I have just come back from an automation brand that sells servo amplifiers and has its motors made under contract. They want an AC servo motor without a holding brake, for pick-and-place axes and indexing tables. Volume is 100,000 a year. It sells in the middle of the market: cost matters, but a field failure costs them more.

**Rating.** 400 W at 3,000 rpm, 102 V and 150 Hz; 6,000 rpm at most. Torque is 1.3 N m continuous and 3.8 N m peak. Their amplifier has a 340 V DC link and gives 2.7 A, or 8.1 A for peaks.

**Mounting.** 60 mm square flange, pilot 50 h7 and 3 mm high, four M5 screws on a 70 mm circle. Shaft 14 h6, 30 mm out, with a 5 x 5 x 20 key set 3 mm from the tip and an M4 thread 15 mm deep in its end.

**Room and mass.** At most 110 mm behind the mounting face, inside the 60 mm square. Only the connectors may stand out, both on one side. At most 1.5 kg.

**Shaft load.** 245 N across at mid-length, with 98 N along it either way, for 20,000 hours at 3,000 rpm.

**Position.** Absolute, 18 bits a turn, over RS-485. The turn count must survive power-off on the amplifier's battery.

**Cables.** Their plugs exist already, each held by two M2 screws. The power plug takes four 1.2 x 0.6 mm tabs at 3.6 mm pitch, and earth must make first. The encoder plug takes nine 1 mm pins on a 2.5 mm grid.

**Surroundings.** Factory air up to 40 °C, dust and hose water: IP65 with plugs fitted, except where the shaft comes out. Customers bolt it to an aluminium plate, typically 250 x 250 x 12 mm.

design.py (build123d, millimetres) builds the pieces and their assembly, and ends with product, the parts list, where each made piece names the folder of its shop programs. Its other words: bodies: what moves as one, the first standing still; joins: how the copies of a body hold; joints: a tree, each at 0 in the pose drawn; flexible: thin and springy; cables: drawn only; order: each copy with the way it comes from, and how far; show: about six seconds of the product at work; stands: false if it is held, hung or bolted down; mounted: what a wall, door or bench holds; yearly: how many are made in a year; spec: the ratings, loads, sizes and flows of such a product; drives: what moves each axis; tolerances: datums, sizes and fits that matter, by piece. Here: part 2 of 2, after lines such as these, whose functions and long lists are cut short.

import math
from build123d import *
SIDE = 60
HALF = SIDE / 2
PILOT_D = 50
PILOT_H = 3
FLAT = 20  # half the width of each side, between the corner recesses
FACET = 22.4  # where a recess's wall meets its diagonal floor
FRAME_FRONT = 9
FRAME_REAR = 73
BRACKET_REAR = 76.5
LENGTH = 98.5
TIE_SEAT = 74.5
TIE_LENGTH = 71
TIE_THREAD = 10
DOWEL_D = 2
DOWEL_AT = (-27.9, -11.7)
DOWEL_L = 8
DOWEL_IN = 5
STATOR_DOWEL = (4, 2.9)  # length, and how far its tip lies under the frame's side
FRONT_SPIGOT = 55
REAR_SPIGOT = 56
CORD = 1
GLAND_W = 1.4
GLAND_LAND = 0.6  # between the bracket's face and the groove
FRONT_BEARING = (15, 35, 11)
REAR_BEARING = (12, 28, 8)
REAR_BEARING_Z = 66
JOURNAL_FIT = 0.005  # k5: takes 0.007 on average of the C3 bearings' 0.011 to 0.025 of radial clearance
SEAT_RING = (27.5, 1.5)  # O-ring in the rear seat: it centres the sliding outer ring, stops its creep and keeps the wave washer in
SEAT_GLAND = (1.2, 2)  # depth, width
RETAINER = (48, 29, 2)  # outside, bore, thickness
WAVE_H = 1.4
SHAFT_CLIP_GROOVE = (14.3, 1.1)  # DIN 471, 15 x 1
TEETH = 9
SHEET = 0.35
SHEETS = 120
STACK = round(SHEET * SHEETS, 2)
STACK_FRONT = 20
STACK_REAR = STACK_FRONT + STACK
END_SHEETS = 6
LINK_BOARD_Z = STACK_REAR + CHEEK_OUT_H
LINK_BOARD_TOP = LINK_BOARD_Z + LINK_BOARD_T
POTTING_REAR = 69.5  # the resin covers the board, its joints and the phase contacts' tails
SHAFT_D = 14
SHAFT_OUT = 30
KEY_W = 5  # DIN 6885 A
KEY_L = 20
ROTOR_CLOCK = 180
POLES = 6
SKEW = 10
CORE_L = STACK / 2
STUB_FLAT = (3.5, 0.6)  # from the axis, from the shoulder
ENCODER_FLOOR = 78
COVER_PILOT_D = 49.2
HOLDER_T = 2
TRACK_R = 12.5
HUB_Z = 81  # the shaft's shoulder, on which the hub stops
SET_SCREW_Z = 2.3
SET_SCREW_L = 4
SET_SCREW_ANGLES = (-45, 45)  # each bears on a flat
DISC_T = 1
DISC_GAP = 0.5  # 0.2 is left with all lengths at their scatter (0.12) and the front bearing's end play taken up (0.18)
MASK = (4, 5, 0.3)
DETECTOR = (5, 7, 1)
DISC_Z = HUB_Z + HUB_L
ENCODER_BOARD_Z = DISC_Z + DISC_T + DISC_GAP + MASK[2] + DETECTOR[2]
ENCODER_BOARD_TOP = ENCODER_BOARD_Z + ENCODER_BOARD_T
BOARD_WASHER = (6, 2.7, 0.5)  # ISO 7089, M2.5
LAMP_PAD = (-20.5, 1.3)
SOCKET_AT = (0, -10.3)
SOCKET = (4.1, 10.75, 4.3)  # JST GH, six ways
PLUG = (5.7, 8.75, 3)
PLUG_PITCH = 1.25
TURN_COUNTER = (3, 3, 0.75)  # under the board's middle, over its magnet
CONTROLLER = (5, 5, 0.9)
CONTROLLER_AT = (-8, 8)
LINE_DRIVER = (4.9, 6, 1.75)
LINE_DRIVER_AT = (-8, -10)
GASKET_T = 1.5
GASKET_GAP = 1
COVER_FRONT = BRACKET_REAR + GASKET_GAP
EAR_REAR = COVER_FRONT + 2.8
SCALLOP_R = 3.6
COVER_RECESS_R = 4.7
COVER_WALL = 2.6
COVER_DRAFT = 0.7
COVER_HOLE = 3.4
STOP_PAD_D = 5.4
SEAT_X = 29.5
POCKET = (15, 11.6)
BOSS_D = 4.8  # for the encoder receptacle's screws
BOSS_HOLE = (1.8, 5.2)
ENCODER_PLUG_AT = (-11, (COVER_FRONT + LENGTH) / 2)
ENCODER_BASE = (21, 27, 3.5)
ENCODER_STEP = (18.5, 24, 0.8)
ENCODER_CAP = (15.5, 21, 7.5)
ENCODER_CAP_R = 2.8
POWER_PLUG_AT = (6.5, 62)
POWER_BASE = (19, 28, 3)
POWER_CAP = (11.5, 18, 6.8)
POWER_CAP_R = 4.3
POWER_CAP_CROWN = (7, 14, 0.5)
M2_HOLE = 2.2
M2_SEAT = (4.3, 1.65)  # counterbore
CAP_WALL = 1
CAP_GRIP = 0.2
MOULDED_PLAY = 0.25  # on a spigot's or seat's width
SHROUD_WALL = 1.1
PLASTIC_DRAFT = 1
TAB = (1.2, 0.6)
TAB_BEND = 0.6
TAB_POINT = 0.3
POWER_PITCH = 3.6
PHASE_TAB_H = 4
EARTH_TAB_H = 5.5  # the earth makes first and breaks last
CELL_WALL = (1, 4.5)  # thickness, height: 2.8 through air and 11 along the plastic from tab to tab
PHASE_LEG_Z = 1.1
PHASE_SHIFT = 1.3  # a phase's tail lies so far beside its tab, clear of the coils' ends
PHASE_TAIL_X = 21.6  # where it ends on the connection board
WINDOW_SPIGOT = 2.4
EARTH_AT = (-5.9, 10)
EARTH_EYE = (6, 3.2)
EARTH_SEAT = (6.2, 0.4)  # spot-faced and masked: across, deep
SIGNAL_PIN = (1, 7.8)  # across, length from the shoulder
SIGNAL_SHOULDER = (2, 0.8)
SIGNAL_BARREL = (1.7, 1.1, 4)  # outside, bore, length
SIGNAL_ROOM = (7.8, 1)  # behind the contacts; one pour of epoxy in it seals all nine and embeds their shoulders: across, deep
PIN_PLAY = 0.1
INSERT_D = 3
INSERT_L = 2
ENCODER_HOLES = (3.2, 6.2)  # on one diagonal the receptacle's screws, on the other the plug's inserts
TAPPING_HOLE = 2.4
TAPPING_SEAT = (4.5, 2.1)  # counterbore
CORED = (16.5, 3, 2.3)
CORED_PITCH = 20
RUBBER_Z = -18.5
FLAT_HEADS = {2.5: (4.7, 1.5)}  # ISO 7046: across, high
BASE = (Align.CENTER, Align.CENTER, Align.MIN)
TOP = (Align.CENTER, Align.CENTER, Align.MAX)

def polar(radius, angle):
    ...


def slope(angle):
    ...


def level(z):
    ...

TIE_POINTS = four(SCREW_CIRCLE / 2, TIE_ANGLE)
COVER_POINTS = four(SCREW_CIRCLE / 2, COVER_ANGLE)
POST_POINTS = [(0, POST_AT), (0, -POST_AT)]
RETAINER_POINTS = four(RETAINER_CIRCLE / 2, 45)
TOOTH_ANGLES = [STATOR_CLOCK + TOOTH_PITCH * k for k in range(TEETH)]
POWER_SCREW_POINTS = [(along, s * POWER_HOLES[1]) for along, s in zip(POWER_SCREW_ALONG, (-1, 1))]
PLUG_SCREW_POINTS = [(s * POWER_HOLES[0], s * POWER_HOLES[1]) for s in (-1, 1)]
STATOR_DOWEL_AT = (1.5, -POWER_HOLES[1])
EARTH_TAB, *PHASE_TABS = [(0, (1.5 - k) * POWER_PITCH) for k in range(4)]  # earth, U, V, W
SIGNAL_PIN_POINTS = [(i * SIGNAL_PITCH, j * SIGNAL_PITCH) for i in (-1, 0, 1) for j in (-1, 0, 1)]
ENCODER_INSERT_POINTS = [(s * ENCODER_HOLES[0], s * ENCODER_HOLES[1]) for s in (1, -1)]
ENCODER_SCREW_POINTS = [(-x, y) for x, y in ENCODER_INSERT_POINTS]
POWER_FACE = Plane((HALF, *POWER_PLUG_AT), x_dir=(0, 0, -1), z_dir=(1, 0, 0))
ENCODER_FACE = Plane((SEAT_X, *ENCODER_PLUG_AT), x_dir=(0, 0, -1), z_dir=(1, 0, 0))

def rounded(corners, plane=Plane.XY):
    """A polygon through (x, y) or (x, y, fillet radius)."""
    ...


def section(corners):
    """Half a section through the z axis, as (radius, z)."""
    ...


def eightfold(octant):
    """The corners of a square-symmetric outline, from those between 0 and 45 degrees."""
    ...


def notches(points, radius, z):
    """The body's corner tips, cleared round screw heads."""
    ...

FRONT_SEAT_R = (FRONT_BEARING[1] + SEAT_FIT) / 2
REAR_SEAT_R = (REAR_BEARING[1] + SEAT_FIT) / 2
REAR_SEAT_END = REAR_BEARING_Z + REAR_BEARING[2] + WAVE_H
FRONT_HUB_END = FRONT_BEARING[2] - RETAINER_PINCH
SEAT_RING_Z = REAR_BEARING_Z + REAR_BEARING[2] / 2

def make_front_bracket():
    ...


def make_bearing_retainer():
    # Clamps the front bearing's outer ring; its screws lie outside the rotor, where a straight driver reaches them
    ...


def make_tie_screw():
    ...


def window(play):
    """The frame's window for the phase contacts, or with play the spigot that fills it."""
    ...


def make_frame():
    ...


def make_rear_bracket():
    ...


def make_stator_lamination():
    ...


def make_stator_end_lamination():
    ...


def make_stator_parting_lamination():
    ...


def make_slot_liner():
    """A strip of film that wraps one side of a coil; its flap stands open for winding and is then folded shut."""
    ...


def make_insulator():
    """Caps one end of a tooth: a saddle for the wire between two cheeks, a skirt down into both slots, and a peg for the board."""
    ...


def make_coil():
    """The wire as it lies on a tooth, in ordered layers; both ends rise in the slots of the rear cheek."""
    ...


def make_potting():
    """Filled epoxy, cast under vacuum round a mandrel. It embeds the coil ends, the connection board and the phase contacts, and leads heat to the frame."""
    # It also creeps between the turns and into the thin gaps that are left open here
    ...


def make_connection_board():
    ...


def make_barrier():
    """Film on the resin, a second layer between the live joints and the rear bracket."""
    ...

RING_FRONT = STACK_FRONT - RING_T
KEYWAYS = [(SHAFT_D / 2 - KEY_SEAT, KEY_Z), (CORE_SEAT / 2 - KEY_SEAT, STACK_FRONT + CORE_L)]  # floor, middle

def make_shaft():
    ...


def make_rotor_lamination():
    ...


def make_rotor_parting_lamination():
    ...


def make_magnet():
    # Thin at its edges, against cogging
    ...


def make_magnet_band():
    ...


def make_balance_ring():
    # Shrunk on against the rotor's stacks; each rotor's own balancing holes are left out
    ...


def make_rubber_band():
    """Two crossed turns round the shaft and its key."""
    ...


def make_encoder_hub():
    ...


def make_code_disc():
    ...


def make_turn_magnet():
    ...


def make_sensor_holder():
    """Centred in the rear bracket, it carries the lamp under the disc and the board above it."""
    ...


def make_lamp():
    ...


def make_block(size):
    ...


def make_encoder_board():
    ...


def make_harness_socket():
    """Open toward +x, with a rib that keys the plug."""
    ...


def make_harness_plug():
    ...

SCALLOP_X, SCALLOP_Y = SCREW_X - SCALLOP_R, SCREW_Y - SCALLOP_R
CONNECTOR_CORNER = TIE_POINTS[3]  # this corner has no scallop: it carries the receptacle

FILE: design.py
def cover_room():
    # The cover's inside, which follows the scallops at an even wall
    sections = []
    for z in (COVER_FRONT, LENGTH - COVER_WALL):
        inset = COVER_WALL + (z - COVER_FRONT) * slope(COVER_DRAFT)
        x, y = SCALLOP_X - inset, SCALLOP_Y - inset
        sections.append(rounded(eightfold([(HALF - inset, y, 0.5), (x, y, SCALLOP_R + COVER_WALL - 0.1), (x, x - 2, 1)]), level(z)))
    with BuildPart() as room:
        loft(sections, ruled=True)
        fillet(room.faces().sort_by(Axis.Z)[-1].edges(), 0.45)
        # A rib from the roof backs the receptacle's screw where the wall is thin
        (along, across), deep = ENCODER_SCREW_POINTS[0], BOSS_HOLE[1] + 1.2
        with BuildSketch(level(LENGTH)):
            with Locations((SEAT_X, ENCODER_PLUG_AT[0] + across)):
                RectangleRounded(2 * deep, BOSS_D + 0.4, 1)
        extrude(amount=ENCODER_PLUG_AT[1] - along - BOSS_D / 2 - LENGTH, taper=COVER_DRAFT, mode=Mode.SUBTRACT)
    return room.part


def pocket(play):
    """The cover's pocket for the harness, between two screw bosses; with play, the receptacle's spigot."""
    x, y, side = POCKET[0] / 2 - play / 2, POCKET[1] / 2 - play / 2, (BOSS_D + play) / 2
    half = [(x, y, 1.5), (side - ENCODER_HOLES[0], y, 0.3), (side - ENCODER_HOLES[0], ENCODER_HOLES[1] - side, 1.5), (-x, ENCODER_HOLES[1] - side, 1)]
    return rounded(half + [(-u, -v, r) for u, v, r in half])


def cover_slide():
    # What the side core forms: the receptacle's flat seat, the pocket for the harness and two blind screw holes
    with BuildPart() as slide:
        with Locations(ENCODER_FACE):
            Box(LENGTH - COVER_FRONT, ENCODER_BASE[1] + 0.2, 4, align=BASE)
            with Locations(*ENCODER_SCREW_POINTS):
                Cone(BOSS_HOLE[0] / 2 - 0.05, BOSS_HOLE[0] / 2, BOSS_HOLE[1], align=TOP)
        extrude(ENCODER_FACE * pocket(0), amount=10, dir=(-1, 0, 0), taper=PLASTIC_DRAFT)
    return slide.part


def make_encoder_cover():
    outline = eightfold([(HALF, FLAT, 1.2), (FLAT, FLAT, COVER_RECESS_R)])
    scalloped = [p for p in COVER_POINTS + TIE_POINTS if p != CONNECTOR_CORNER]
    with BuildPart() as cover:
        extrude(rounded(outline, level(COVER_FRONT)), amount=LENGTH - COVER_FRONT, taper=COVER_DRAFT)
        extrude(notches(scalloped, SCALLOP_R, EAR_REAR), amount=LENGTH - EAR_REAR, taper=-COVER_DRAFT, mode=Mode.SUBTRACT)
        add(cover_room(), mode=Mode.SUBTRACT)
        add(cover_slide(), mode=Mode.SUBTRACT)
        with Locations(*[(x, y, BRACKET_REAR) for x, y in COVER_POINTS]):
            Cylinder(STOP_PAD_D / 2, GASKET_GAP, align=BASE)  # limits the gasket's squeeze
            Cone(COVER_HOLE / 2, COVER_HOLE / 2 - 0.08, EAR_REAR - BRACKET_REAR, align=BASE, mode=Mode.SUBTRACT)
    return cover.part


def gasket_outline():
    body = rounded(eightfold([(HALF - 0.1, FLAT - 0.1, 1.2), (FACET - 0.1, FLAT - 0.1, 1)]))
    with BuildSketch() as outline:
        add(body)
        add(notches(COVER_POINTS, STOP_PAD_D / 2 + 0.1, 0), mode=Mode.SUBTRACT)
        Circle(COVER_PILOT_D / 2 + 0.05, mode=Mode.SUBTRACT)
    return outline.sketch


def make_cover_gasket():
    with BuildPart() as gasket:
        extrude(gasket_outline(), amount=GASKET_T)
    return gasket.part


# ---------------------------------------------------------------- connectors
def shroud(cap, radius, z, keyed=True):
    # The wall round a receptacle's contacts, which the cap grips
    length, width = (v - 2 * (CAP_WALL - CAP_GRIP) for v in cap[:2])
    with BuildPart() as wall:
        with BuildSketch(level(z)):
            RectangleRounded(length, width, radius - CAP_WALL + CAP_GRIP)
        extrude(amount=cap[2] - CAP_WALL - 0.2, taper=PLASTIC_DRAFT)
        with BuildSketch(level(z)):
            RectangleRounded(length - 2 * SHROUD_WALL, width - 2 * SHROUD_WALL, radius - CAP_WALL - SHROUD_WALL)
            if keyed:
                with Locations((length / 2 - SHROUD_WALL, 0)):
                    Rectangle(1.6, 1.4, mode=Mode.SUBTRACT)  # keys the plug
        extrude(amount=cap[2], taper=-PLASTIC_DRAFT / 2, mode=Mode.SUBTRACT)
    return wall.part


def tab_strip(path, plan, top):
    """A contact: strip whose closed side outline is path in the xz plane, cut to plan, with a pointed tab that ends at top."""
    width, thick = TAB
    with BuildPart() as contact:
        extrude(section(path), amount=HALF, both=True)
        extrude(plan, amount=HALF, both=True, mode=Mode.INTERSECT)
        chamfer(contact.edges().filter_by(Axis.X).filter_by_position(Axis.Z, top - thick, top + width), TAB_POINT)
    return contact.part


PHASE_TAIL_AT = POWER_PLUG_AT[1] - LINK_BOARD_TOP  # the face that lies on the board
PHASE_LEG = [(-1.5, 0), (PHASE_TAIL_AT + 1.2, PHASE_SHIFT)]  # the middle line of its dog-leg
EARTH_EYE_AT = (EARTH_AT[0] - EARTH_TAB[0], EARTH_AT[1] - EARTH_TAB[1])


def phase_plan(tab_end, tail_end):
    line = [(tab_end, 0), *PHASE_LEG, (tail_end, PHASE_SHIFT)]
    return rounded([(x, y + TAB[0] / 2) for x, y in line] + [(x, y - TAB[0] / 2) for x, y in line[::-1]])


def earth_plan(tab_end):
    knee = (-2.6, 0)
    with BuildSketch() as plan:
        with Locations(((tab_end + knee[0]) / 2, 0)):
            Rectangle(tab_end - knee[0], TAB[0])
        SlotCenterPoint(((knee[0] + EARTH_EYE_AT[0]) / 2, EARTH_EYE_AT[1] / 2), knee, TAB[0])
        with Locations(EARTH_EYE_AT):
            Circle(EARTH_EYE[0] / 2)
            Circle(EARTH_EYE[1] / 2, mode=Mode.SUBTRACT)
    return plan.sketch


def make_power_contact():
    # One strip from the tab, rearward through the base and in through the window, to its pad on the connection board
    t, top, end = TAB[1], POWER_BASE[2] + PHASE_TAB_H, PHASE_TAIL_X - HALF
    under, over, outer = PHASE_LEG_Z, PHASE_LEG_Z + t, TAB_BEND + t
    return tab_strip([(t / 2, top), (-t / 2, top), (-t / 2, over, TAB_BEND), (PHASE_TAIL_AT - t, over, outer), (PHASE_TAIL_AT - t, end), (PHASE_TAIL_AT, end),
                      (PHASE_TAIL_AT, under, TAB_BEND), (t / 2, under, outer)], phase_plan(t, PHASE_TAIL_AT - 2 * t), top)


def make_earth_contact():
    # One strip from the tab to an eye that is screwed to the frame: the earth has no lead and no solder
    t, top = TAB[1], POWER_BASE[2] + EARTH_TAB_H
    return tab_strip([(t / 2, top), (-t / 2, top), (-t / 2, t, TAB_BEND), (-HALF, t), (-HALF, 0), (t / 2, 0, TAB_BEND + t)], earth_plan(t), top)


def power_contacts():
    """The four contacts as they lie in the receptacle."""
    phase = make_power_contact()
    return [Pos(EARTH_TAB) * make_earth_contact(), *[Pos(at) * phase for at in PHASE_TABS]]


def make_power_receptacle():
    length, width, thick = POWER_BASE
    clear = EARTH_EYE[0] / 2 + 0.2
    contacts = power_contacts()
    with BuildPart() as body:
        with BuildSketch():
            RectangleRounded(length, width, 0.8)
            with Locations((EARTH_AT[0] + clear - 5, EARTH_AT[1] - clear + 5)):
                RectangleRounded(10, 10, clear, mode=Mode.SUBTRACT)  # round the earth screw
        extrude(amount=thick, taper=PLASTIC_DRAFT)
        add(shroud(POWER_CAP, POWER_CAP_R, thick, keyed=False))
        # Walls between the contacts, the spigot that the resin embeds, and the seat on the stator's dowel
        with BuildSketch(level(thick)):
            with GridLocations(1, POWER_PITCH, 1, 3):
                Rectangle(POWER_CAP[0] - 2 * CAP_WALL - SHROUD_WALL, CELL_WALL[0])
            with Locations((POWER_CAP[0] / 2 - CAP_WALL - SHROUD_WALL, POWER_PITCH / 2)):
                Rectangle(1.6, 1.8)  # keys the plug
        extrude(amount=CELL_WALL[1], taper=PLASTIC_DRAFT / 2)
        extrude(window(MOULDED_PLAY), amount=-WINDOW_SPIGOT, taper=PLASTIC_DRAFT)
        with Locations(STATOR_DOWEL_AT):
            Cylinder((DOWEL_D + MOULDED_PLAY) / 2, STATOR_DOWEL[0] - STATOR_DOWEL[1] + 0.4, align=BASE, mode=Mode.SUBTRACT)
        with Locations(*[(x, y, thick) for x, y in POWER_SCREW_POINTS]):
            CounterBoreHole(M2_HOLE / 2, M2_SEAT[0] / 2, M2_SEAT[1])
        with Locations(*PLUG_SCREW_POINTS):
            Hole(INSERT_D / 2)
        add(contacts, mode=Mode.SUBTRACT)
    return body.part


ENCODER_DECK = ENCODER_BASE[2] + ENCODER_STEP[2]


def make_encoder_receptacle():
    with BuildPart() as body:
        with BuildSketch():
            RectangleRounded(*ENCODER_BASE[:2], 2)
        extrude(amount=ENCODER_BASE[2], taper=PLASTIC_DRAFT)
        with BuildSketch(level(ENCODER_BASE[2])):
            RectangleRounded(*ENCODER_STEP[:2], 3)
        extrude(amount=ENCODER_STEP[2], taper=PLASTIC_DRAFT)
        add(shroud(ENCODER_CAP, ENCODER_CAP_R, ENCODER_DECK))
        # Spigot, room behind the contacts, two screws into the cover and the plug's two inserts
        extrude(pocket(MOULDED_PLAY), amount=1.5, dir=(0, 0, -1), taper=PLASTIC_DRAFT)
        with BuildSketch(level(-1.5)):
            RectangleRounded(SIGNAL_ROOM[0], SIGNAL_ROOM[0], 0.8)
        extrude(amount=1.5 + SIGNAL_ROOM[1], taper=PLASTIC_DRAFT, mode=Mode.SUBTRACT)
        with Locations(*[(x, y, ENCODER_DECK) for x, y in ENCODER_SCREW_POINTS]):
            Cylinder(TAPPING_SEAT[0] / 2, TAPPING_SEAT[1], align=TOP, mode=Mode.SUBTRACT)
            Cylinder(TAPPING_HOLE / 2, ENCODER_DECK, align=TOP, mode=Mode.SUBTRACT)
        with BuildSketch():
            with GridLocations(1, CORED_PITCH, 1, 2):
                RectangleRounded(*CORED[:2], 0.8)  # cored to an even wall
        extrude(amount=CORED[2], taper=PLASTIC_DRAFT, mode=Mode.SUBTRACT)
        with Locations(*SIGNAL_PIN_POINTS):
            Hole((SIGNAL_PIN[0] + PIN_PLAY) / 2)
        with Locations(*[(x, y, ENCODER_DECK) for x, y in ENCODER_INSERT_POINTS]):
            Cylinder(INSERT_D / 2, INSERT_L + 0.5, align=TOP, mode=Mode.SUBTRACT)
    return body.part


def make_signal_contact():
    # Crimped on its wire and put in from behind, so that unplugging draws its shoulder against the deck
    (pin, length), (shoulder, thick), (barrel, bore, crimp) = SIGNAL_PIN, SIGNAL_SHOULDER, SIGNAL_BARREL
    with BuildPart() as contact:
        revolve(section([(0, -thick - 0.5), (bore / 2, -thick - 0.5), (bore / 2, -thick - crimp), (barrel / 2, -thick - crimp), (barrel / 2, -thick),
                         (shoulder / 2, -thick), (shoulder / 2, 0), (pin / 2, 0), (pin / 2, length - 0.4), (pin / 4, length), (0, length)]), Axis.Z)
    return contact.part


def make_cap(size, radius, crown=None):
    length, width, height = size
    with BuildPart() as cap:
        with BuildSketch():
            RectangleRounded(length, width, radius)
        extrude(amount=height, taper=PLASTIC_DRAFT)
        fillet(cap.faces().sort_by(Axis.Z)[-1].edges(), 1.2)
        with BuildSketch():
            RectangleRounded(length - 2 * CAP_WALL, width - 2 * CAP_WALL, radius - CAP_WALL)
        extrude(amount=height - CAP_WALL, taper=PLASTIC_DRAFT, mode=Mode.SUBTRACT)
        if crown:
            with BuildSketch(level(height)):
                RectangleRounded(*crown[:2], radius - (length - crown[0]) / 2)
            extrude(amount=crown[2], taper=30)
        else:
            with Locations((0, 0, height)):
                Cone(0.6, 0.9, 0.15, align=TOP, mode=Mode.SUBTRACT)  # the moulder's dimple
    return cap.part


def make_bearing_ring(size, outer):
    bore, outside, width = size
    race = bore / 2 + 0.16 * (outside - bore)
    with BuildPart() as ring:
        Cylinder(outside / 2 if outer else race, width, align=BASE)
        Hole(race + 0.25 if outer else bore / 2)
        chamfer(ring.edges().filter_by(GeomType.CIRCLE).group_by(SortBy.RADIUS)[-1 if outer else 0], 0.3)
        with Locations((0, 0, width / 2)):  # the row of balls, which ties the rings along the axis
            Torus(race - 0.8, 1.6 + 0.05 * outer, mode=Mode.SUBTRACT if outer else Mode.ADD)
    return ring.part


def make_shaft_circlip():
    inner, lug, back, gap, wide, hole = SHAFT_CLIP_GROOVE[0] / 2, 3.6, 2.2, 3.3, 3.4, 1.7
    across = (gap + wide) / 2
    with BuildPart() as ring:
        with BuildSketch():
            with Locations((0, 0.2 * back)):
                Circle(inner + 0.8 * back)
            with Locations((-across, -0.6 * inner), (across, -0.6 * inner)):
                Rectangle(wide, inner + lug, align=(Align.CENTER, Align.MAX))
            Circle(inner + lug, mode=Mode.INTERSECT)
            Circle(inner, mode=Mode.SUBTRACT)
            Rectangle(gap, inner + 2 * lug, align=(Align.CENTER, Align.MAX), mode=Mode.SUBTRACT)
            with Locations(*[(s * across, -math.sqrt((inner + lug - hole) ** 2 - across**2)) for s in (1, -1)]):
                Circle(hole / 2, mode=Mode.SUBTRACT)
        extrude(amount=1)
    return ring.part


def make_wave_washer():
    """At its working height; free, it stands 3.4 high."""
    thick = 0.3
    wave = (WAVE_H - thick) / 2
    rims = [Edge.make_spline([(*polar(d / 2, a), wave + polar(wave, 3 * a)[0]) for a in range(0, 360, 10)], periodic=True) for d in (23, 27.6)]
    with BuildPart() as washer:
        extrude(Face.make_surface_from_curves(*rims), amount=thick, dir=(0, 0, 1))
    return washer.part


def make_key():
    with BuildPart() as key:
        with BuildSketch():
            SlotOverall(KEY_L, KEY_W)
        extrude(amount=KEY_W)
        chamfer(key.edges().filter_by(Plane.XY), 0.3)
    return key.part


def make_o_ring(bore, cord=CORD):
    with BuildPart() as ring:
        Torus((bore + cord) / 2, cord / 2)
    return ring.part


def make_dowel(length):
    with BuildPart() as dowel:
        Cylinder(DOWEL_D / 2, length, align=BASE)
        chamfer(dowel.edges().filter_by(GeomType.CIRCLE), 0.2)
    return dowel.part


def shank(d, length):
    return [(0, -length), (0.38 * d, -length), (d / 2, 0.12 * d - length)]


def cross_recess(d, top):
    with BuildPart() as recess:
        for angle in (0, 90):
            with BuildSketch(Plane.XZ.rotated((0, 0, angle))):
                Polygon((-0.2 * d, top - 0.45 * d), (0.2 * d, top - 0.45 * d), (0.5 * d, top), (-0.5 * d, top), align=None)
            extrude(amount=0.1 * d, both=True)
    return recess.part


def make_pan_screw(d, length):
    head, height = {2: (4, 1.6), 2.2: (4.2, 1.8), 2.5: (5, 2.1), 3: (5.6, 2.4)}[d]
    with BuildPart() as screw:
        revolve(section([*shank(d, length), (d / 2, 0), (head / 2, 0), (head / 2, height, height / 2), (0, height)]), Axis.Z)
        add(cross_recess(d, height), mode=Mode.SUBTRACT)
    return screw.part


SEMS_WASHERS = ((6, 0.5), (5.5, 0.7))  # plain, then spring washer, pressed flat: across, thick
SEMS_L = 8
SEMS_STACK = sum(thick for _, thick in SEMS_WASHERS)


def make_cover_screw():
    with BuildPart() as screw:
        z = 0
        for across, thick in SEMS_WASHERS:
            with Locations((0, 0, z)):
                Cylinder(across / 2, thick, align=BASE)
            z += thick
        with Locations((0, 0, z)):
            add(make_pan_screw(3, SEMS_L))
    return screw.part


def make_countersunk_screw(d, length):
    head, high = FLAT_HEADS[d]
    with BuildPart() as screw:
        revolve(section([*shank(d, length), (d / 2, -high), (head / 2, (head - d) / 2 - high), (head / 2, 0), (0, 0)]), Axis.Z)
        add(cross_recess(d, 0), mode=Mode.SUBTRACT)
    return screw.part


LOCK_WASHER = (6, 3.2, 0.4)  # DIN 6797 A, M3, pressed flat


def make_washer(size, teeth=0):
    outside, bore, thick = size
    with BuildPart() as washer:
        with BuildSketch():
            Circle(outside / 2)
            Circle(bore / 2, mode=Mode.SUBTRACT)
            if teeth:
                with PolarLocations(outside / 2, teeth):
                    Rectangle(1.4, 1, mode=Mode.SUBTRACT)
        extrude(amount=thick)
    return washer.part


def make_set_screw():
    with BuildPart() as screw:
        revolve(section([*shank(3, SET_SCREW_L), (1.5, 0), (0, 0)]), Axis.Z)
        with BuildSketch():
            RegularPolygon(0.75, 6, major_radius=False)
        extrude(amount=-1.2, mode=Mode.SUBTRACT)
    return screw.part


def make_insert(length):
    with BuildPart() as insert:
        Cylinder(INSERT_D / 2, length, align=TOP)
        Hole(2 / 2)
    return insert.part


# ---------------------------------------------------------------- places
MOTOR = Location((0, 0, HALF), (-90, 0, 0))
ROTOR = MOTOR * Rot(0, 0, ROTOR_CLOCK)
OVER = Rot(180, 0, 0)
TOOTH_PLACES = [MOTOR * Location((0, 0, STACK_FRONT + STACK / 2), (0, 0, a)) for a in TOOTH_ANGLES]
CORE_PLACES = [ROTOR * Pos(0, 0, STACK_FRONT + CORE_L / 2), ROTOR * Pos(0, 0, STACK_REAR - CORE_L / 2) * OVER]
POWER = MOTOR * POWER_FACE.location
SIGNAL = MOTOR * ENCODER_FACE.location
SET_SCREW_PLACE = Location((STUB_FLAT[0] + SET_SCREW_L, 0, HUB_Z + SET_SCREW_Z), (0, 90, 0))
GLAND_MIDDLE = GLAND_LAND + GLAND_W / 2
PLUG_X = SOCKET_AT[0] + 0.8 + (PLUG[0] - SOCKET[0]) / 2
FULL_SHEETS = range(END_SHEETS, SHEETS - END_SHEETS)
CUT_SHEETS = [i for i in range(SHEETS - 1) if i not in FULL_SHEETS]
CORE_SHEETS = SHEETS // 2 - 1  # and a parting sheet


def sheet_at(i, length):
    return Pos(0, 0, SHEET * i - length / 2)


if __name__ == "__main__":
    lamination, end_lamination, parting_lamination = make_stator_lamination(), make_stator_end_lamination(), make_stator_parting_lamination()
    liner, insulator, coil = make_slot_liner(), make_insulator(), make_coil()
    core, parting_core, magnet, ring, key = make_rotor_lamination(), make_rotor_parting_lamination(), make_magnet(), make_balance_ring(), make_key()
    tie_screw, cover_screw, board_screw, board_washer = make_tie_screw(), make_cover_screw(), make_pan_screw(2.5, 20), make_washer(BOARD_WASHER)
    set_screw, retainer_screw, dowel = make_set_screw(), make_countersunk_screw(2.5, 6), make_dowel(DOWEL_L)
    receptacle_screw, tapping_screw, insert = make_pan_screw(2, 4), make_pan_screw(2.2, 6.5), make_insert(INSERT_L)
    power_pin, signal_pin, power_insert = make_power_contact(), make_signal_contact(), make_insert(POWER_BASE[2])
    assembly = Compound(children=[
        MOTOR * make_front_bracket(),  # Front bracket-1
        MOTOR * make_frame(),  # Frame-1
        MOTOR * make_rear_bracket(),  # Rear bracket-1
        MOTOR * Pos(0, 0, FRAME_FRONT + GLAND_MIDDLE) * make_o_ring(FRONT_SPIGOT - 2 * CORD),  # Front O-ring-1
        MOTOR * Pos(0, 0, FRAME_REAR - GLAND_MIDDLE) * make_o_ring(REAR_SPIGOT - 2 * CORD),  # Rear O-ring-1
        *[MOTOR * Pos(*DOWEL_AT, z) * dowel for z in (FRAME_FRONT + DOWEL_IN - DOWEL_L, FRAME_REAR - DOWEL_IN)],  # Bracket dowel
        POWER * Pos(*STATOR_DOWEL_AT, -STATOR_DOWEL[1]) * make_dowel(STATOR_DOWEL[0]),  # Stator dowel-1
        *[MOTOR * Pos(x, y, TIE_SEAT) * tie_screw for x, y in TIE_POINTS],  # Tie screw
        *[place * sheet_at(i, STACK) * lamination for place in TOOTH_PLACES for i in FULL_SHEETS],  # Stator lamination
        *[place * sheet_at(i, STACK) * end_lamination for place in TOOTH_PLACES for i in CUT_SHEETS],  # Stator end lamination
        *[place * sheet_at(SHEETS - 1, STACK) * parting_lamination for place in TOOTH_PLACES],  # Stator parting lamination
        *[place * side * liner for place in TOOTH_PLACES for side in (Rot(), OVER)],  # Slot liner
        *[place * end * Pos(0, 0, STACK / 2) * insulator for place in TOOTH_PLACES for end in (OVER, Rot())],  # Insulator
        *[place * coil for place in TOOTH_PLACES],  # Coil
        MOTOR * make_potting(),  # Potting-1
        MOTOR * Pos(0, 0, LINK_BOARD_Z) * make_connection_board(),  # Connection board-1
        MOTOR * Pos(0, 0, POTTING_REAR) * make_barrier(),  # Barrier-1
        ROTOR * make_shaft(),  # Shaft-1
        *[ROTOR * Location((floor, 0, middle), (0, 90, 0)) * key for floor, middle in KEYWAYS],  # Key
        *[place * sheet_at(i, CORE_L) * core for place in CORE_PLACES for i in range(CORE_SHEETS)],  # Rotor lamination
        *[place * sheet_at(CORE_SHEETS, CORE_L) * parting_core for place in CORE_PLACES],  # Rotor parting lamination
        *[place * Rot(0, 0, SKEW / 2 + 360 / POLES * k) * magnet for place in CORE_PLACES for k in range(POLES)],  # Magnet
        ROTOR * Pos(0, 0, STACK_FRONT) * make_magnet_band(),  # Magnet band-1
        *[ROTOR * Pos(0, 0, z) * ring for z in (RING_FRONT, STACK_REAR)],  # Balance ring
        ROTOR * make_bearing_ring(FRONT_BEARING, False),  # Front bearing inner ring-1
        MOTOR * make_bearing_ring(FRONT_BEARING, True),  # Front bearing outer ring-1
        ROTOR * Pos(0, 0, REAR_BEARING_Z) * make_bearing_ring(REAR_BEARING, False),  # Rear bearing inner ring-1
        MOTOR * Pos(0, 0, REAR_BEARING_Z) * make_bearing_ring(REAR_BEARING, True),  # Rear bearing outer ring-1
        ROTOR * OVER * make_shaft_circlip(),  # Shaft circlip-1
        MOTOR * Pos(0, 0, FRONT_BEARING[2]) * make_bearing_retainer(),  # Bearing retainer-1
        *[MOTOR * Pos(x, y, FRONT_BEARING[2] + RETAINER[2]) * retainer_screw for x, y in RETAINER_POINTS],  # Retainer screw
        MOTOR * Pos(0, 0, REAR_SEAT_END - WAVE_H) * make_wave_washer(),  # Wave washer-1
        MOTOR * Pos(0, 0, SEAT_RING_Z) * make_o_ring(*SEAT_RING),  # Seat O-ring-1
        MOTOR * Pos(0, 0, ENCODER_FLOOR) * make_sensor_holder(),  # Sensor holder-1
        MOTOR * Pos(-TRACK_R, 0, ENCODER_FLOOR + HOLDER_T) * make_lamp(),  # Encoder lamp-1
        ROTOR * Pos(0, 0, HUB_Z) * make_encoder_hub(),  # Encoder hub-1
        *[ROTOR * Rot(0, 0, a) * SET_SCREW_PLACE * set_screw for a in SET_SCREW_ANGLES],  # Set screw
        ROTOR * Pos(0, 0, DISC_Z) * make_code_disc(),  # Code disc-1
        ROTOR * Pos(0, 0, DISC_Z) * make_turn_magnet(),  # Turn magnet-1
        MOTOR * Pos(-TRACK_R, 0, DISC_Z + DISC_T + DISC_GAP) * make_block(MASK),  # Encoder mask-1
        MOTOR * Pos(-TRACK_R, 0, ENCODER_BOARD_Z - DETECTOR[2]) * make_block(DETECTOR),  # Detector-1
        MOTOR * Pos(0, 0, ENCODER_BOARD_Z - TURN_COUNTER[2]) * make_block(TURN_COUNTER),  # Turn counter-1
        MOTOR * Pos(*CONTROLLER_AT, ENCODER_BOARD_TOP) * make_block(CONTROLLER),  # Controller-1
        MOTOR * Pos(*LINE_DRIVER_AT, ENCODER_BOARD_TOP) * make_block(LINE_DRIVER),  # Line driver-1
        MOTOR * Pos(0, 0, ENCODER_BOARD_Z) * make_encoder_board(),  # Encoder board-1
        MOTOR * Pos(*SOCKET_AT, ENCODER_BOARD_TOP) * make_harness_socket(),  # Harness socket-1
        MOTOR * Pos(PLUG_X, SOCKET_AT[1], ENCODER_BOARD_TOP + 0.6) * make_harness_plug(),  # Harness plug-1
        *[MOTOR * Pos(x, y, ENCODER_BOARD_TOP) * board_washer for x, y in POST_POINTS],  # Board washer
        *[MOTOR * Pos(x, y, ENCODER_BOARD_TOP + BOARD_WASHER[2]) * board_screw for x, y in POST_POINTS],  # Board screw
        MOTOR * Pos(0, 0, BRACKET_REAR) * make_cover_gasket(),  # Cover gasket-1
        MOTOR * make_encoder_cover(),  # Encoder cover-1
        *[MOTOR * Pos(x, y, EAR_REAR) * cover_screw for x, y in COVER_POINTS],  # Cover screw
        POWER * make_power_receptacle(),  # Power receptacle-1
        *[POWER * Pos(at) * power_pin for at in PHASE_TABS],  # Power contact
        POWER * Pos(EARTH_TAB) * make_earth_contact(),  # Earth contact-1
        *[POWER * Pos(x, y, POWER_BASE[2]) * power_insert for x, y in PLUG_SCREW_POINTS],  # Power insert
        POWER * Pos(*EARTH_AT, -EARTH_SEAT[1]) * make_washer(LOCK_WASHER, teeth=6),  # Lock washer-1
        POWER * Pos(*EARTH_AT, TAB[1]) * make_pan_screw(3, 5),  # Earth screw-1
        *[POWER * Pos(x, y, POWER_BASE[2] - M2_SEAT[1]) * receptacle_screw for x, y in POWER_SCREW_POINTS],  # Receptacle screw
        POWER * Pos(0, 0, POWER_BASE[2]) * make_cap(POWER_CAP, POWER_CAP_R, POWER_CAP_CROWN),  # Power cap-1
        SIGNAL * make_encoder_receptacle(),  # Encoder receptacle-1
        *[SIGNAL * Pos(x, y, ENCODER_DECK - TAPPING_SEAT[1]) * tapping_screw for x, y in ENCODER_SCREW_POINTS],  # Encoder receptacle screw
        *[SIGNAL * Pos(x, y, SIGNAL_ROOM[1]) * signal_pin for x, y in SIGNAL_PIN_POINTS],  # Signal contact
        *[SIGNAL * Pos(x, y, ENCODER_DECK) * insert for x, y in ENCODER_INSERT_POINTS],  # Insert
        SIGNAL * Pos(0, 0, ENCODER_DECK) * make_cap(ENCODER_CAP, ENCODER_CAP_R),  # Encoder cap-1
        ROTOR * Pos(0, 0, RUBBER_Z) * make_rubber_band(),  # Rubber band-1
    ])


# ---------------------------------------------------------------- product
FRONT, REAR, RIGHT, LEFT = [0, -1, 0], [0, 1, 0], [1, 0, 0], [-1, 0, 0]


def way(x, y, z):
    """A direction in motor coordinates, in the product's."""
    return [x, z, -y]


def outward(angle):
    return way(*polar(1, angle), 0)


def copies(name, count, first=1):
    return [f"{name}-{n}" for n in range(first, first + count)]


def put(names, side=None, travel=0, **more):
    return {"put": [names] if isinstance(names, str) else names, **({"from": side, "travel": travel} if side else {}), **more}


def made(folder, material, finish):
    return {"folder": folder, "material": material, "finish": finish}


def bought(name, material, finish, grams, **more):
    return {"bought": name, "material": material, "finish": finish, "grams": grams, **more}


def male(d, pitch, start, end):
    return [{"male": True, "d": d, "pitch": pitch, "from": [0, 0, start], "to": [0, 0, end]}]


def stack(k):
    """The sheets of tooth k, from the front."""
    full, cut = (copies(name, len(sheets), k * len(sheets) + 1) for name, sheets in (("Stator lamination", FULL_SHEETS), ("Stator end lamination", CUT_SHEETS)))
    return [*cut[:END_SHEETS], *full, *cut[END_SHEETS:], f"Stator parting lamination-{k + 1}"]


def stacking(sheets, side):
    # The die does this: each stroke presses a sheet onto the last, and the finished stack leaves it as one part
    return [put(name, side, 0.3) for name in sheets]


def interlocks(sheets):
    return [[a, b, "press"] for a, b in zip(sheets, sheets[1:])]


def tooth_steps(k):
    # The liners spring into the open tooth from its sides
    return [*stacking(stack(k), REAR), *[put(f"Slot liner-{2 * k + n}", outward(TOOTH_ANGLES[k] + side), 8) for n, side in ((1, 120), (2, -120))],
            put(f"Insulator-{2 * k + 1}", FRONT, 4), put(f"Insulator-{2 * k + 2}", REAR, 4), put(f"Coil-{k + 1}", in_place="wound")]


def tooth_joins(k):
    sheets, coil = stack(k), f"Coil-{k + 1}"
    return [*interlocks(sheets),
            *[[sheets[i], "Frame-1", "glue"] for i in (0, SHEETS // 2)],
            *[[f"Slot liner-{2 * k + n}", sheets[SHEETS // 2], "glue"] for n in (1, 2)],
            [f"Insulator-{2 * k + 1}", sheets[0], "glue"], [f"Insulator-{2 * k + 2}", sheets[-1], "glue"],
            *[[coil, f"Insulator-{2 * k + n}", "tie"] for n in (1, 2)], [coil, "Connection board-1", "solder"]]


def wire(d, finish, *points):
    """A lead through (place, direction) pairs in motor coordinates."""
    return {"d": d, "finish": finish, "through": [["housing", [x, z, HALF - y], way(*heading)] for (x, y, z), heading in points]}


def signal_tail(k):
    along, across = SIGNAL_PIN_POINTS[k]
    return (SEAT_X + SIGNAL_ROOM[1] - SIGNAL_SHOULDER[1] - SIGNAL_BARREL[2], ENCODER_PLUG_AT[0] + across, ENCODER_PLUG_AT[1] - along), (-1, 0, 0)

def harness_way(n):
    """Wire n of the flat harness. It lies in a loop over the board, outside the disc's guard, long enough to lift the cover off and set it aside."""
    lane = n - (len(HARNESS) - 1) / 2
    loop = [((x + polar(lane * HARNESS_PITCH, heading - 90)[0], y + polar(lane * HARNESS_PITCH, heading - 90)[1], z), (*polar(1, heading), rise))
            for x, y, z, heading, rise in HARNESS_LOOP]
    return [*loop, ((PLUG_X + PLUG[0] / 2, SOCKET_AT[1] + lane * PLUG_PITCH, ENCODER_BOARD_TOP + 2.2), (-1, 0, 0))]


ROTOR_STACKS = [[*copies("Rotor lamination", CORE_SHEETS, n * CORE_SHEETS + 1), f"Rotor parting lamination-{n + 1}"] for n in range(2)]
MOULDED_IN = ["Earth contact-1", *copies("Power contact", 3), *copies("Power insert", 2)]
HARNESS = [(0, "grey"), (3, "red"), (1, "orange"), (4, "black"), (2, "blue"), (5, "white")]  # contact, colour: shield, 5 V, battery, 0 V, data A, data B
HARNESS_PITCH = 0.85
HARNESS_LOOP = [(20, -4, 91.5, 90, 0.4), (20.5, 4, 93.8, 90, 0), (14.8, 9.7, 93.8, 180, 0), (9.1, 4, 93.8, 270, 0), (10.5, -3.5, 93.8, 270, 0)]

product = {
    "name": "400 W AC servo motor, 60 mm flange",
    "yearly": 100000,
    "pieces": {
        "Front bracket": made("front_bracket", "aluminium A380", "aluminium"),
        "Bearing retainer": made("bearing_retainer", "structural steel S355", "zinc steel"),
        "Tie screw": {**made("tie_screw", "bolt steel 23MnB4", "zinc steel"), "threads": male(3, 0.5, TIE_THREAD - TIE_LENGTH, -TIE_LENGTH)},
        "Frame": made("frame", "aluminium 6063-T6", "#35363b paint"),  # the rating is laser-marked in the paint, on the -y side
        "Rear bracket": made("rear_bracket", "aluminium A380", "#35363b paint"),
        "Stator lamination": made("stator_lamination", "electrical steel M270-35A", "steel"),
        "Stator end lamination": made("stator_end_lamination", "electrical steel M270-35A", "steel"),
        "Stator parting lamination": made("stator_parting_lamination", "electrical steel M270-35A", "steel"),
        "Slot liner": {**made("slot_liner", "PET", "#e9e4d2 plastic"), "flexible": True},
        "Insulator": made("insulator", "PPS-GF40", "#d9cfb4 plastic"),
        "Connection board": made("connection_board", "FR4", "green"),
        "Barrier": made("barrier", "PET", "#e9e4d2 plastic"),
        "Shaft": made("shaft", "steel C45", "bright steel"),
        "Rotor lamination": made("rotor_lamination", "electrical steel M270-35A", "steel"),
        "Rotor parting lamination": made("rotor_parting_lamination", "electrical steel M270-35A", "steel"),
        "Balance ring": made("balance_ring", "brass C360", "brass"),
        "Encoder hub": made("encoder_hub", "stainless steel 303", "stainless steel"),
        "Sensor holder": made("sensor_holder", "PPS-GF40", "black plastic"),
        "Encoder board": made("encoder_board", "FR4", "green"),
        "Encoder cover": made("encoder_cover", "PBT-GF30 V0", "#3b3c43 plastic"),
        "Cover gasket": made("cover_gasket", "foam", "black rubber"),  # closed-cell EPDM
        "Power receptacle": made("power_receptacle", "PBT-GF30 V0", "#3b3c43 plastic"),
        "Encoder receptacle": made("encoder_receptacle", "PBT-GF30 V0", "#3b3c43 plastic"),
        "Power contact": made("power_contact", "brass C260", "tin"),
        "Earth contact": made("earth_contact", "brass C260", "tin"),
        "Power cap": made("power_cap", "TPE", "#33353f plastic"),
        "Encoder cap": made("encoder_cap", "TPE", "#33353f plastic"),
        "Coil": bought("enamelled copper winding wire 0.5 mm, grade 2, class F: 82 turns, 0.80 ohm, 2.7 A", "copper", "copper", 16.6),
        "Potting": bought("alumina-filled epoxy potting resin, class F", "epoxy resin", "#4a3f38 plastic", 30),  # with what fills the gaps that are left open
        "Magnet": bought("neodymium arc magnet N42SH, 13.5 x 3 x 21, nickel plated", "neodymium", "nickel", 5.2),
        "Turn magnet": bought("neodymium disc magnet N35SH, 10 x 1.5, magnetised across, nickel plated", "neodymium", "nickel", 0.9),
        "Magnet band": bought("aramid cord in epoxy, 0.2 mm", "aramid fibre", "#c9a83a plastic", 1.2),
        "Front bearing inner ring": {"bought": "BEARING 6202 2Z C3, polyurea grease", "material": "steel", "finish": "bright steel"},
        "Front bearing outer ring": {"bought": "BEARING 6202 2Z C3, polyurea grease", "material": "steel", "finish": "bright steel"},
        "Rear bearing inner ring": {"bought": "BEARING 6001 2Z C3, polyurea grease", "material": "steel", "finish": "bright steel"},
        "Rear bearing outer ring": {"bought": "BEARING 6001 2Z C3, polyurea grease", "material": "steel", "finish": "bright steel"},
        "Shaft circlip": bought("shaft circlip DIN 471 15 x 1, groove 14.3 x 1.1", "spring steel", "blackened spring steel", 0.718),
        "Wave washer": bought("wave spring washer for bearing 6001, 27.6 x 23 x 0.3, 40 N", "spring steel", "bright steel", 0.431, flexible=True),
        "Key": bought("parallel key DIN6885 A 5 x 5 x 20, steel C45", "steel C45", "bright steel", 3.71),
        "Front O-ring": {"bought": "ORING 53x1"},
        "Rear O-ring": {"bought": "ORING 54x1"},
        "Seat O-ring": {"bought": "ORING 27.5x1.5"},
        "Bracket dowel": {"bought": "ISO2338 2x8"},
        "Stator dowel": {"bought": "ISO2338 2x4"},
        "Retainer screw": bought("countersunk screw ISO 7046 M2.5 x 6, A2", "stainless steel", "stainless steel", 0.27, threads=male(2.5, 0.45, -1.5, -6)),
        "Cover screw": bought("pan head screw M3 x 8 with captive spring and plain washers, JIS B 1188", "steel", "zinc steel", 0.9,
                              threads=male(3, 0.5, 0, SEMS_STACK - SEMS_L)),
        "Board screw": {"bought": "ISO7045 M2.5x20"},
        "Board washer": {"bought": "ISO7089 M2.5"},
        "Earth screw": {"bought": "ISO7045 M3x5"},  # it is varnished over, with its eye and washer, once the bond has been tested
        "Lock washer": bought("toothed lock washer DIN 6797 A M3", "spring steel", "zinc steel", 0.05),
        "Set screw": {"bought": "ISO4026 M3x4"},
        "Receptacle screw": {"bought": "ISO7045 M2x4", "finish": "blackened steel"},
        "Encoder receptacle screw": {"bought": "TAPPING 2.2x6.5"},
        "Insert": {"bought": "INSERT M2x2"},
        "Power insert": {"bought": "INSERT M2x3", "finish": "nickel"},
        "Signal contact": bought("crimp pin contact size 20, 1 mm, gold plated, for 0.14 mm2", "brass", "gold", 0.12),
        "Code disc": bought("glass code disc 30 x 12 x 1, chromium tracks, 18 bit absolute", "glass", "clear", 1.5),
        "Encoder mask": bought("glass reticle 4 x 5 x 0.3, chromium slits", "glass", "dark grey", 0.02),
        "Detector": bought("optical encoder sensor chip, 18 bit, SPI, 5 V, -40 to 125 C, QFN-38", "plastic", "black plastic", 0.1),
        "Turn counter": bought("magnetic turn counter chip, battery-backed, 3.6 V, 10 uA, -40 to 125 C, QFN-16, 0.75 high", "plastic", "black plastic", 0.02),
        "Controller": bought("microcontroller with flash memory, SPI and UART, 5 V, -40 to 125 C, QFN-32", "plastic", "black plastic", 0.06),
        "Line driver": bought("RS-485 transceiver, 5 V, -40 to 125 C, SO-8", "plastic", "black plastic", 0.08),
        "Encoder lamp": bought("infrared LED 850 nm with collimating lens, 20 mA, -40 to 125 C", "steel", "nickel", 0.3),
        "Harness socket": bought("JST GH board socket, 6 ways, side entry", "PA6", "white plastic", 0.2),
        "Harness plug": bought("JST GH plug, 6 ways, crimped", "PBT-GF30", "white plastic", 0.1),
        "Rubber band": bought("rubber band 5 x 1", "rubber NR", "#c08a4e rubber", 0.6),
    },
    "bodies": {
        "housing": ["Front bracket-1"],
        "rotor": ["Shaft-1", *copies("Key", 2), *ROTOR_STACKS[0], *ROTOR_STACKS[1], *copies("Magnet", 2 * POLES), "Magnet band-1", *copies("Balance ring", 2),
                  "Front bearing inner ring-1", "Rear bearing inner ring-1", "Shaft circlip-1", "Encoder hub-1", *copies("Set screw", 2),
                  "Code disc-1", "Turn magnet-1", "Rubber band-1"],
    },
    "joints": [{"name": "shaft", "type": "hinge", "on": "housing", "moves": "rotor", "at": [0, 0, HALF], "axis": FRONT}],
    # 0.49 N m/A at 2.7 A, 0.47 at 8.1 A with hot magnets; 6000 rpm at most
    "drives": [{"joint": "shaft", "by": ["Coil-1", "Magnet-1"], "rated": 1.3, "peak": 3.8, "speed": 36000, "brake": False}],
    # Screws without a lock washer go in with thread-locking compound, which is no join of its own here
    "joins": [
        *[join for k in range(TEETH) for join in tooth_joins(k)],
        *[[name, "Shaft-1", "press"] for name in (*copies("Key", 2), *copies("Balance ring", 2), "Front bearing inner ring-1", "Rear bearing inner ring-1")],
        *[join for sheets in ROTOR_STACKS for join in interlocks(sheets)],
        *[[sheets[SHEETS // 4], "Shaft-1", "glue"] for sheets in ROTOR_STACKS],
        *[[f"Magnet-{n + 1}", f"Balance ring-{n // POLES + 1}", "glue"] for n in range(2 * POLES)],
        *[[name, "Frame-1", "press"] for name in (*copies("Bracket dowel", 2), "Stator dowel-1")],
        ["Potting-1", "Frame-1", "glue"],
        ["Barrier-1", "Potting-1", "glue"],
        *[["Magnet band-1", name, "tie"] for name in copies("Magnet", 2 * POLES)],
        ["Shaft circlip-1", "Shaft-1", "snap"],
        *[[name, "Encoder hub-1", "glue"] for name in ("Code disc-1", "Turn magnet-1")],
        ["Encoder lamp-1", "Sensor holder-1", "glue"],
        ["Encoder mask-1", "Detector-1", "glue"],
        *[[name, "Encoder board-1", "solder"] for name in ("Detector-1", "Turn counter-1", "Controller-1", "Line driver-1")],
        ["Harness socket-1", "Encoder board-1", "solder"],
        ["Harness plug-1", "Harness socket-1", "press"],  # it also latches, inside the bought pair
        # Screws hold both receptacles; a bed of adhesive sealant seals each all round its window
        ["Encoder receptacle-1", "Encoder cover-1", "glue"],
        ["Power receptacle-1", "Frame-1", "glue"],
        *[["Power receptacle-1", name, "overmould"] for name in MOULDED_IN],
        *[[name, "Connection board-1", "solder"] for name in copies("Power contact", 3)],
        ["Power cap-1", "Power receptacle-1", "press"],
        *[[name, "Encoder receptacle-1", "glue"] for name in copies("Signal contact", 9)],
        *[[name, "Encoder receptacle-1", "press"] for name in (*copies("Insert", 2), "Encoder cap-1")],
        ["Rubber band-1", "Shaft-1", "tie"],
    ],
    # Rails, all from the amplifier, which also holds the stop circuit:
    #   U, V, W: about 109 V, 150 Hz, 2.7 A (8.1 A peak) from a 340 V link: power contacts 1 to 3 (0.72 mm2), connection board, three coils a phase, star point
    #   Earth: the earth contact, whose eye lies on a toothed washer on the bare frame, under an M3 screw of its own
    #   5 V, 0.1 A: signal contacts, harness, encoder board; the board feeds the lamp with 16 mA
    #   Battery 3.6 V, 10 uA: signal contacts, harness, the board's turn counter and nothing else
    #   Position and temperature: RS-485 pair from the board's line driver through the harness
    #   Shield: harness, the pad under board screw 2, rear bracket
    "cables": [
        *[wire(0.8, f"{colour} plastic", signal_tail(k), *harness_way(n)) for n, (k, colour) in enumerate(HARNESS)],
        *[wire(0.6, f"{colour} plastic", ((-TRACK_R - 4.2, s * 0.8, ENCODER_FLOOR + HOLDER_T + 0.6), (-1, 0, 0)),
               ((LAMP_PAD[0], s * LAMP_PAD[1], ENCODER_FLOOR + 6.5), (0, 0, 1)),
               ((LAMP_PAD[0], s * LAMP_PAD[1], ENCODER_BOARD_Z), (0, 0, 1))) for s, colour in ((1, "red"), (-1, "black"))],
    ],
    "order": [
        *[{"group": f"tooth {k + 1}", "steps": tooth_steps(k)} for k in range(TEETH)],
        {"group": "frame", "steps": [put("Frame-1"), put("Bracket dowel-1", FRONT, 6), put("Bracket dowel-2", REAR, 6), put("Stator dowel-1", RIGHT, 4)]},
        {"group": "power connector", "steps": [put(MOULDED_IN), put("Power receptacle-1", RIGHT, 18)]},
        # The phase contacts slide onto the board's open rear face and are soldered there; then all is potted
        {"group": "stator", "steps": [put("@tooth 1"), *[put(f"@tooth {k + 1}", REAR, 60) for k in range(1, TEETH)], put("Connection board-1", REAR, 4),
                                      put("@frame", FRONT, 68), put("Lock washer-1", RIGHT, 3), put("@power connector", RIGHT, 10),
                                      put([*copies("Receptacle screw", 2), "Earth screw-1"], RIGHT, 12), put("Potting-1", in_place="poured"),
                                      put("Barrier-1", REAR, 8)]},
        *[{"group": f"rotor stack {n + 1}", "steps": stacking(sheets, side)} for n, (sheets, side) in enumerate(zip(ROTOR_STACKS, (REAR, FRONT)))],
        {"group": "rotor", "steps": [
            put("Shaft-1"), put("Balance ring-1", REAR, 75), put("Key-2", LEFT, 8), put("@rotor stack 1", REAR, 70), put("@rotor stack 2", REAR, 50),
            *[put(f"Magnet-{n + 1}", outward(ROTOR_CLOCK + (1, -1)[n // POLES] * (SKEW / 2 + 360 / POLES * n)), 6) for n in range(2 * POLES)],
            put("Balance ring-2", REAR, 30), put("Magnet band-1", in_place="wound"), put("Bearing retainer-1", FRONT, 45),
            put(["Front bearing inner ring-1", "Front bearing outer ring-1"], FRONT, 45), put("Shaft circlip-1", FRONT, 32),
            put(["Rear bearing inner ring-1", "Rear bearing outer ring-1"], REAR, 25)]},
        {"group": "rear end", "steps": [put("Rear bracket-1"), put("Rear O-ring-1", FRONT, 10), put("Wave washer-1", FRONT, 12), put("Seat O-ring-1", FRONT, 8)]},
        {"group": "lamp holder", "steps": [put("Sensor holder-1"), put("Encoder lamp-1", REAR, 12)]},
        {"group": "sensor", "steps": [put("Encoder board-1"), put(["Detector-1", "Turn counter-1"], FRONT, 3),
                                      put(["Controller-1", "Line driver-1", "Harness socket-1"], REAR, 3), put("Encoder mask-1", FRONT, 3)]},
        {"group": "cover", "steps": [put("Encoder receptacle-1"), put(copies("Insert", 2), RIGHT, 10), put(copies("Signal contact", 9), LEFT, 12),
                                     put("Encoder cover-1", LEFT, 6), put(copies("Encoder receptacle screw", 2), RIGHT, 16)]},
        put("Front bracket-1"), put("Front O-ring-1", REAR, 8), put("@rotor", REAR, 48), put(copies("Retainer screw", 4), REAR, 60),
        put("@stator", REAR, 82), put("@rear end", REAR, 25), put(copies("Tie screw", 4), REAR, 75),
        put("@lamp holder", REAR, 14), put("Encoder hub-1", REAR, 12),
        *[put(f"Set screw-{n + 1}", outward(ROTOR_CLOCK + a), 6) for n, a in enumerate(SET_SCREW_ANGLES)],
        put(["Code disc-1", "Turn magnet-1"], REAR, 4),
        # The board is aligned on the running disc before its screws are tightened; the rotor's pole angle is then measured and stored in its memory
        put("@sensor", REAR, 6), put(copies("Board washer", 2), REAR, 6), put(copies("Board screw", 2), REAR, 26),
        # The gasket goes on before the harness, which hangs on the cover, is plugged in
        put("Cover gasket-1", REAR, 20), put("Harness plug-1", RIGHT, 6), put("@cover", REAR, 22), put(copies("Cover screw", 4), REAR, 26),
        put("Key-1", LEFT, 6), put("Rubber band-1", in_place="wound"), put(["Power cap-1", "Encoder cap-1"], RIGHT, 8),
    ],
    "show": [{"move": {"shaft": 90}, "seconds": 0.8}, {"move": {"shaft": 180}, "seconds": 0.8}, {"move": {"shaft": -180}, "seconds": 1.4},
             {"move": {"shaft": 1080}, "seconds": 3, "steady": True}],
    # The bearings' fits are drawn in the middle of their bands, k5 on the journals and H7 in the seats, so the bands lie evenly about the drawn sizes
    "tolerances": {
        "Shaft": {"features": [{"at": [-SHAFT_D / 2, 0, -SHAFT_OUT / 2], "size": "h6"},
                               *[{"at": [(bore + JOURNAL_FIT) / 2, 0, z + width / 2], "size": "js5"}
                                 for (bore, _, width), z in ((FRONT_BEARING, 0), (REAR_BEARING, REAR_BEARING_Z))]]},
        "Front bracket": {"features": [{"at": [FRONT_SEAT_R, 0, FRONT_HUB_END / 2], "size": "JS7"}, {"at": [PILOT_D / 2, 0, -PILOT_H / 2], "size": "h7"}]},
        "Rear bracket": {"features": [{"at": [REAR_SEAT_R, 0, SEAT_RING_Z + s * SEAT_GLAND[1]], "size": "JS7"} for s in (-1, 1)]},
    },
    "stands": False,
    "mounted": ["Front bracket-1"],
    "spec": {
        "grams": 1500, "size": [None, LENGTH + SHAFT_OUT, SIDE], "volts": 102, "watts": 400, "ip": 65,
        "mates": [["Front bracket-1", "PCD 70"], ["Shaft-1", "M4"]],
        "loads": [{"on": "Shaft-1", "newtons": 245, "way": [0, 0, -1], "at": [0, -SHAFT_OUT / 2, HALF]},
                  {"on": "Shaft-1", "newtons": 98, "way": REAR, "at": [0, -SHAFT_OUT, HALF]}, {"joint": "shaft", "newton_metres": 3.8}],
    },
}
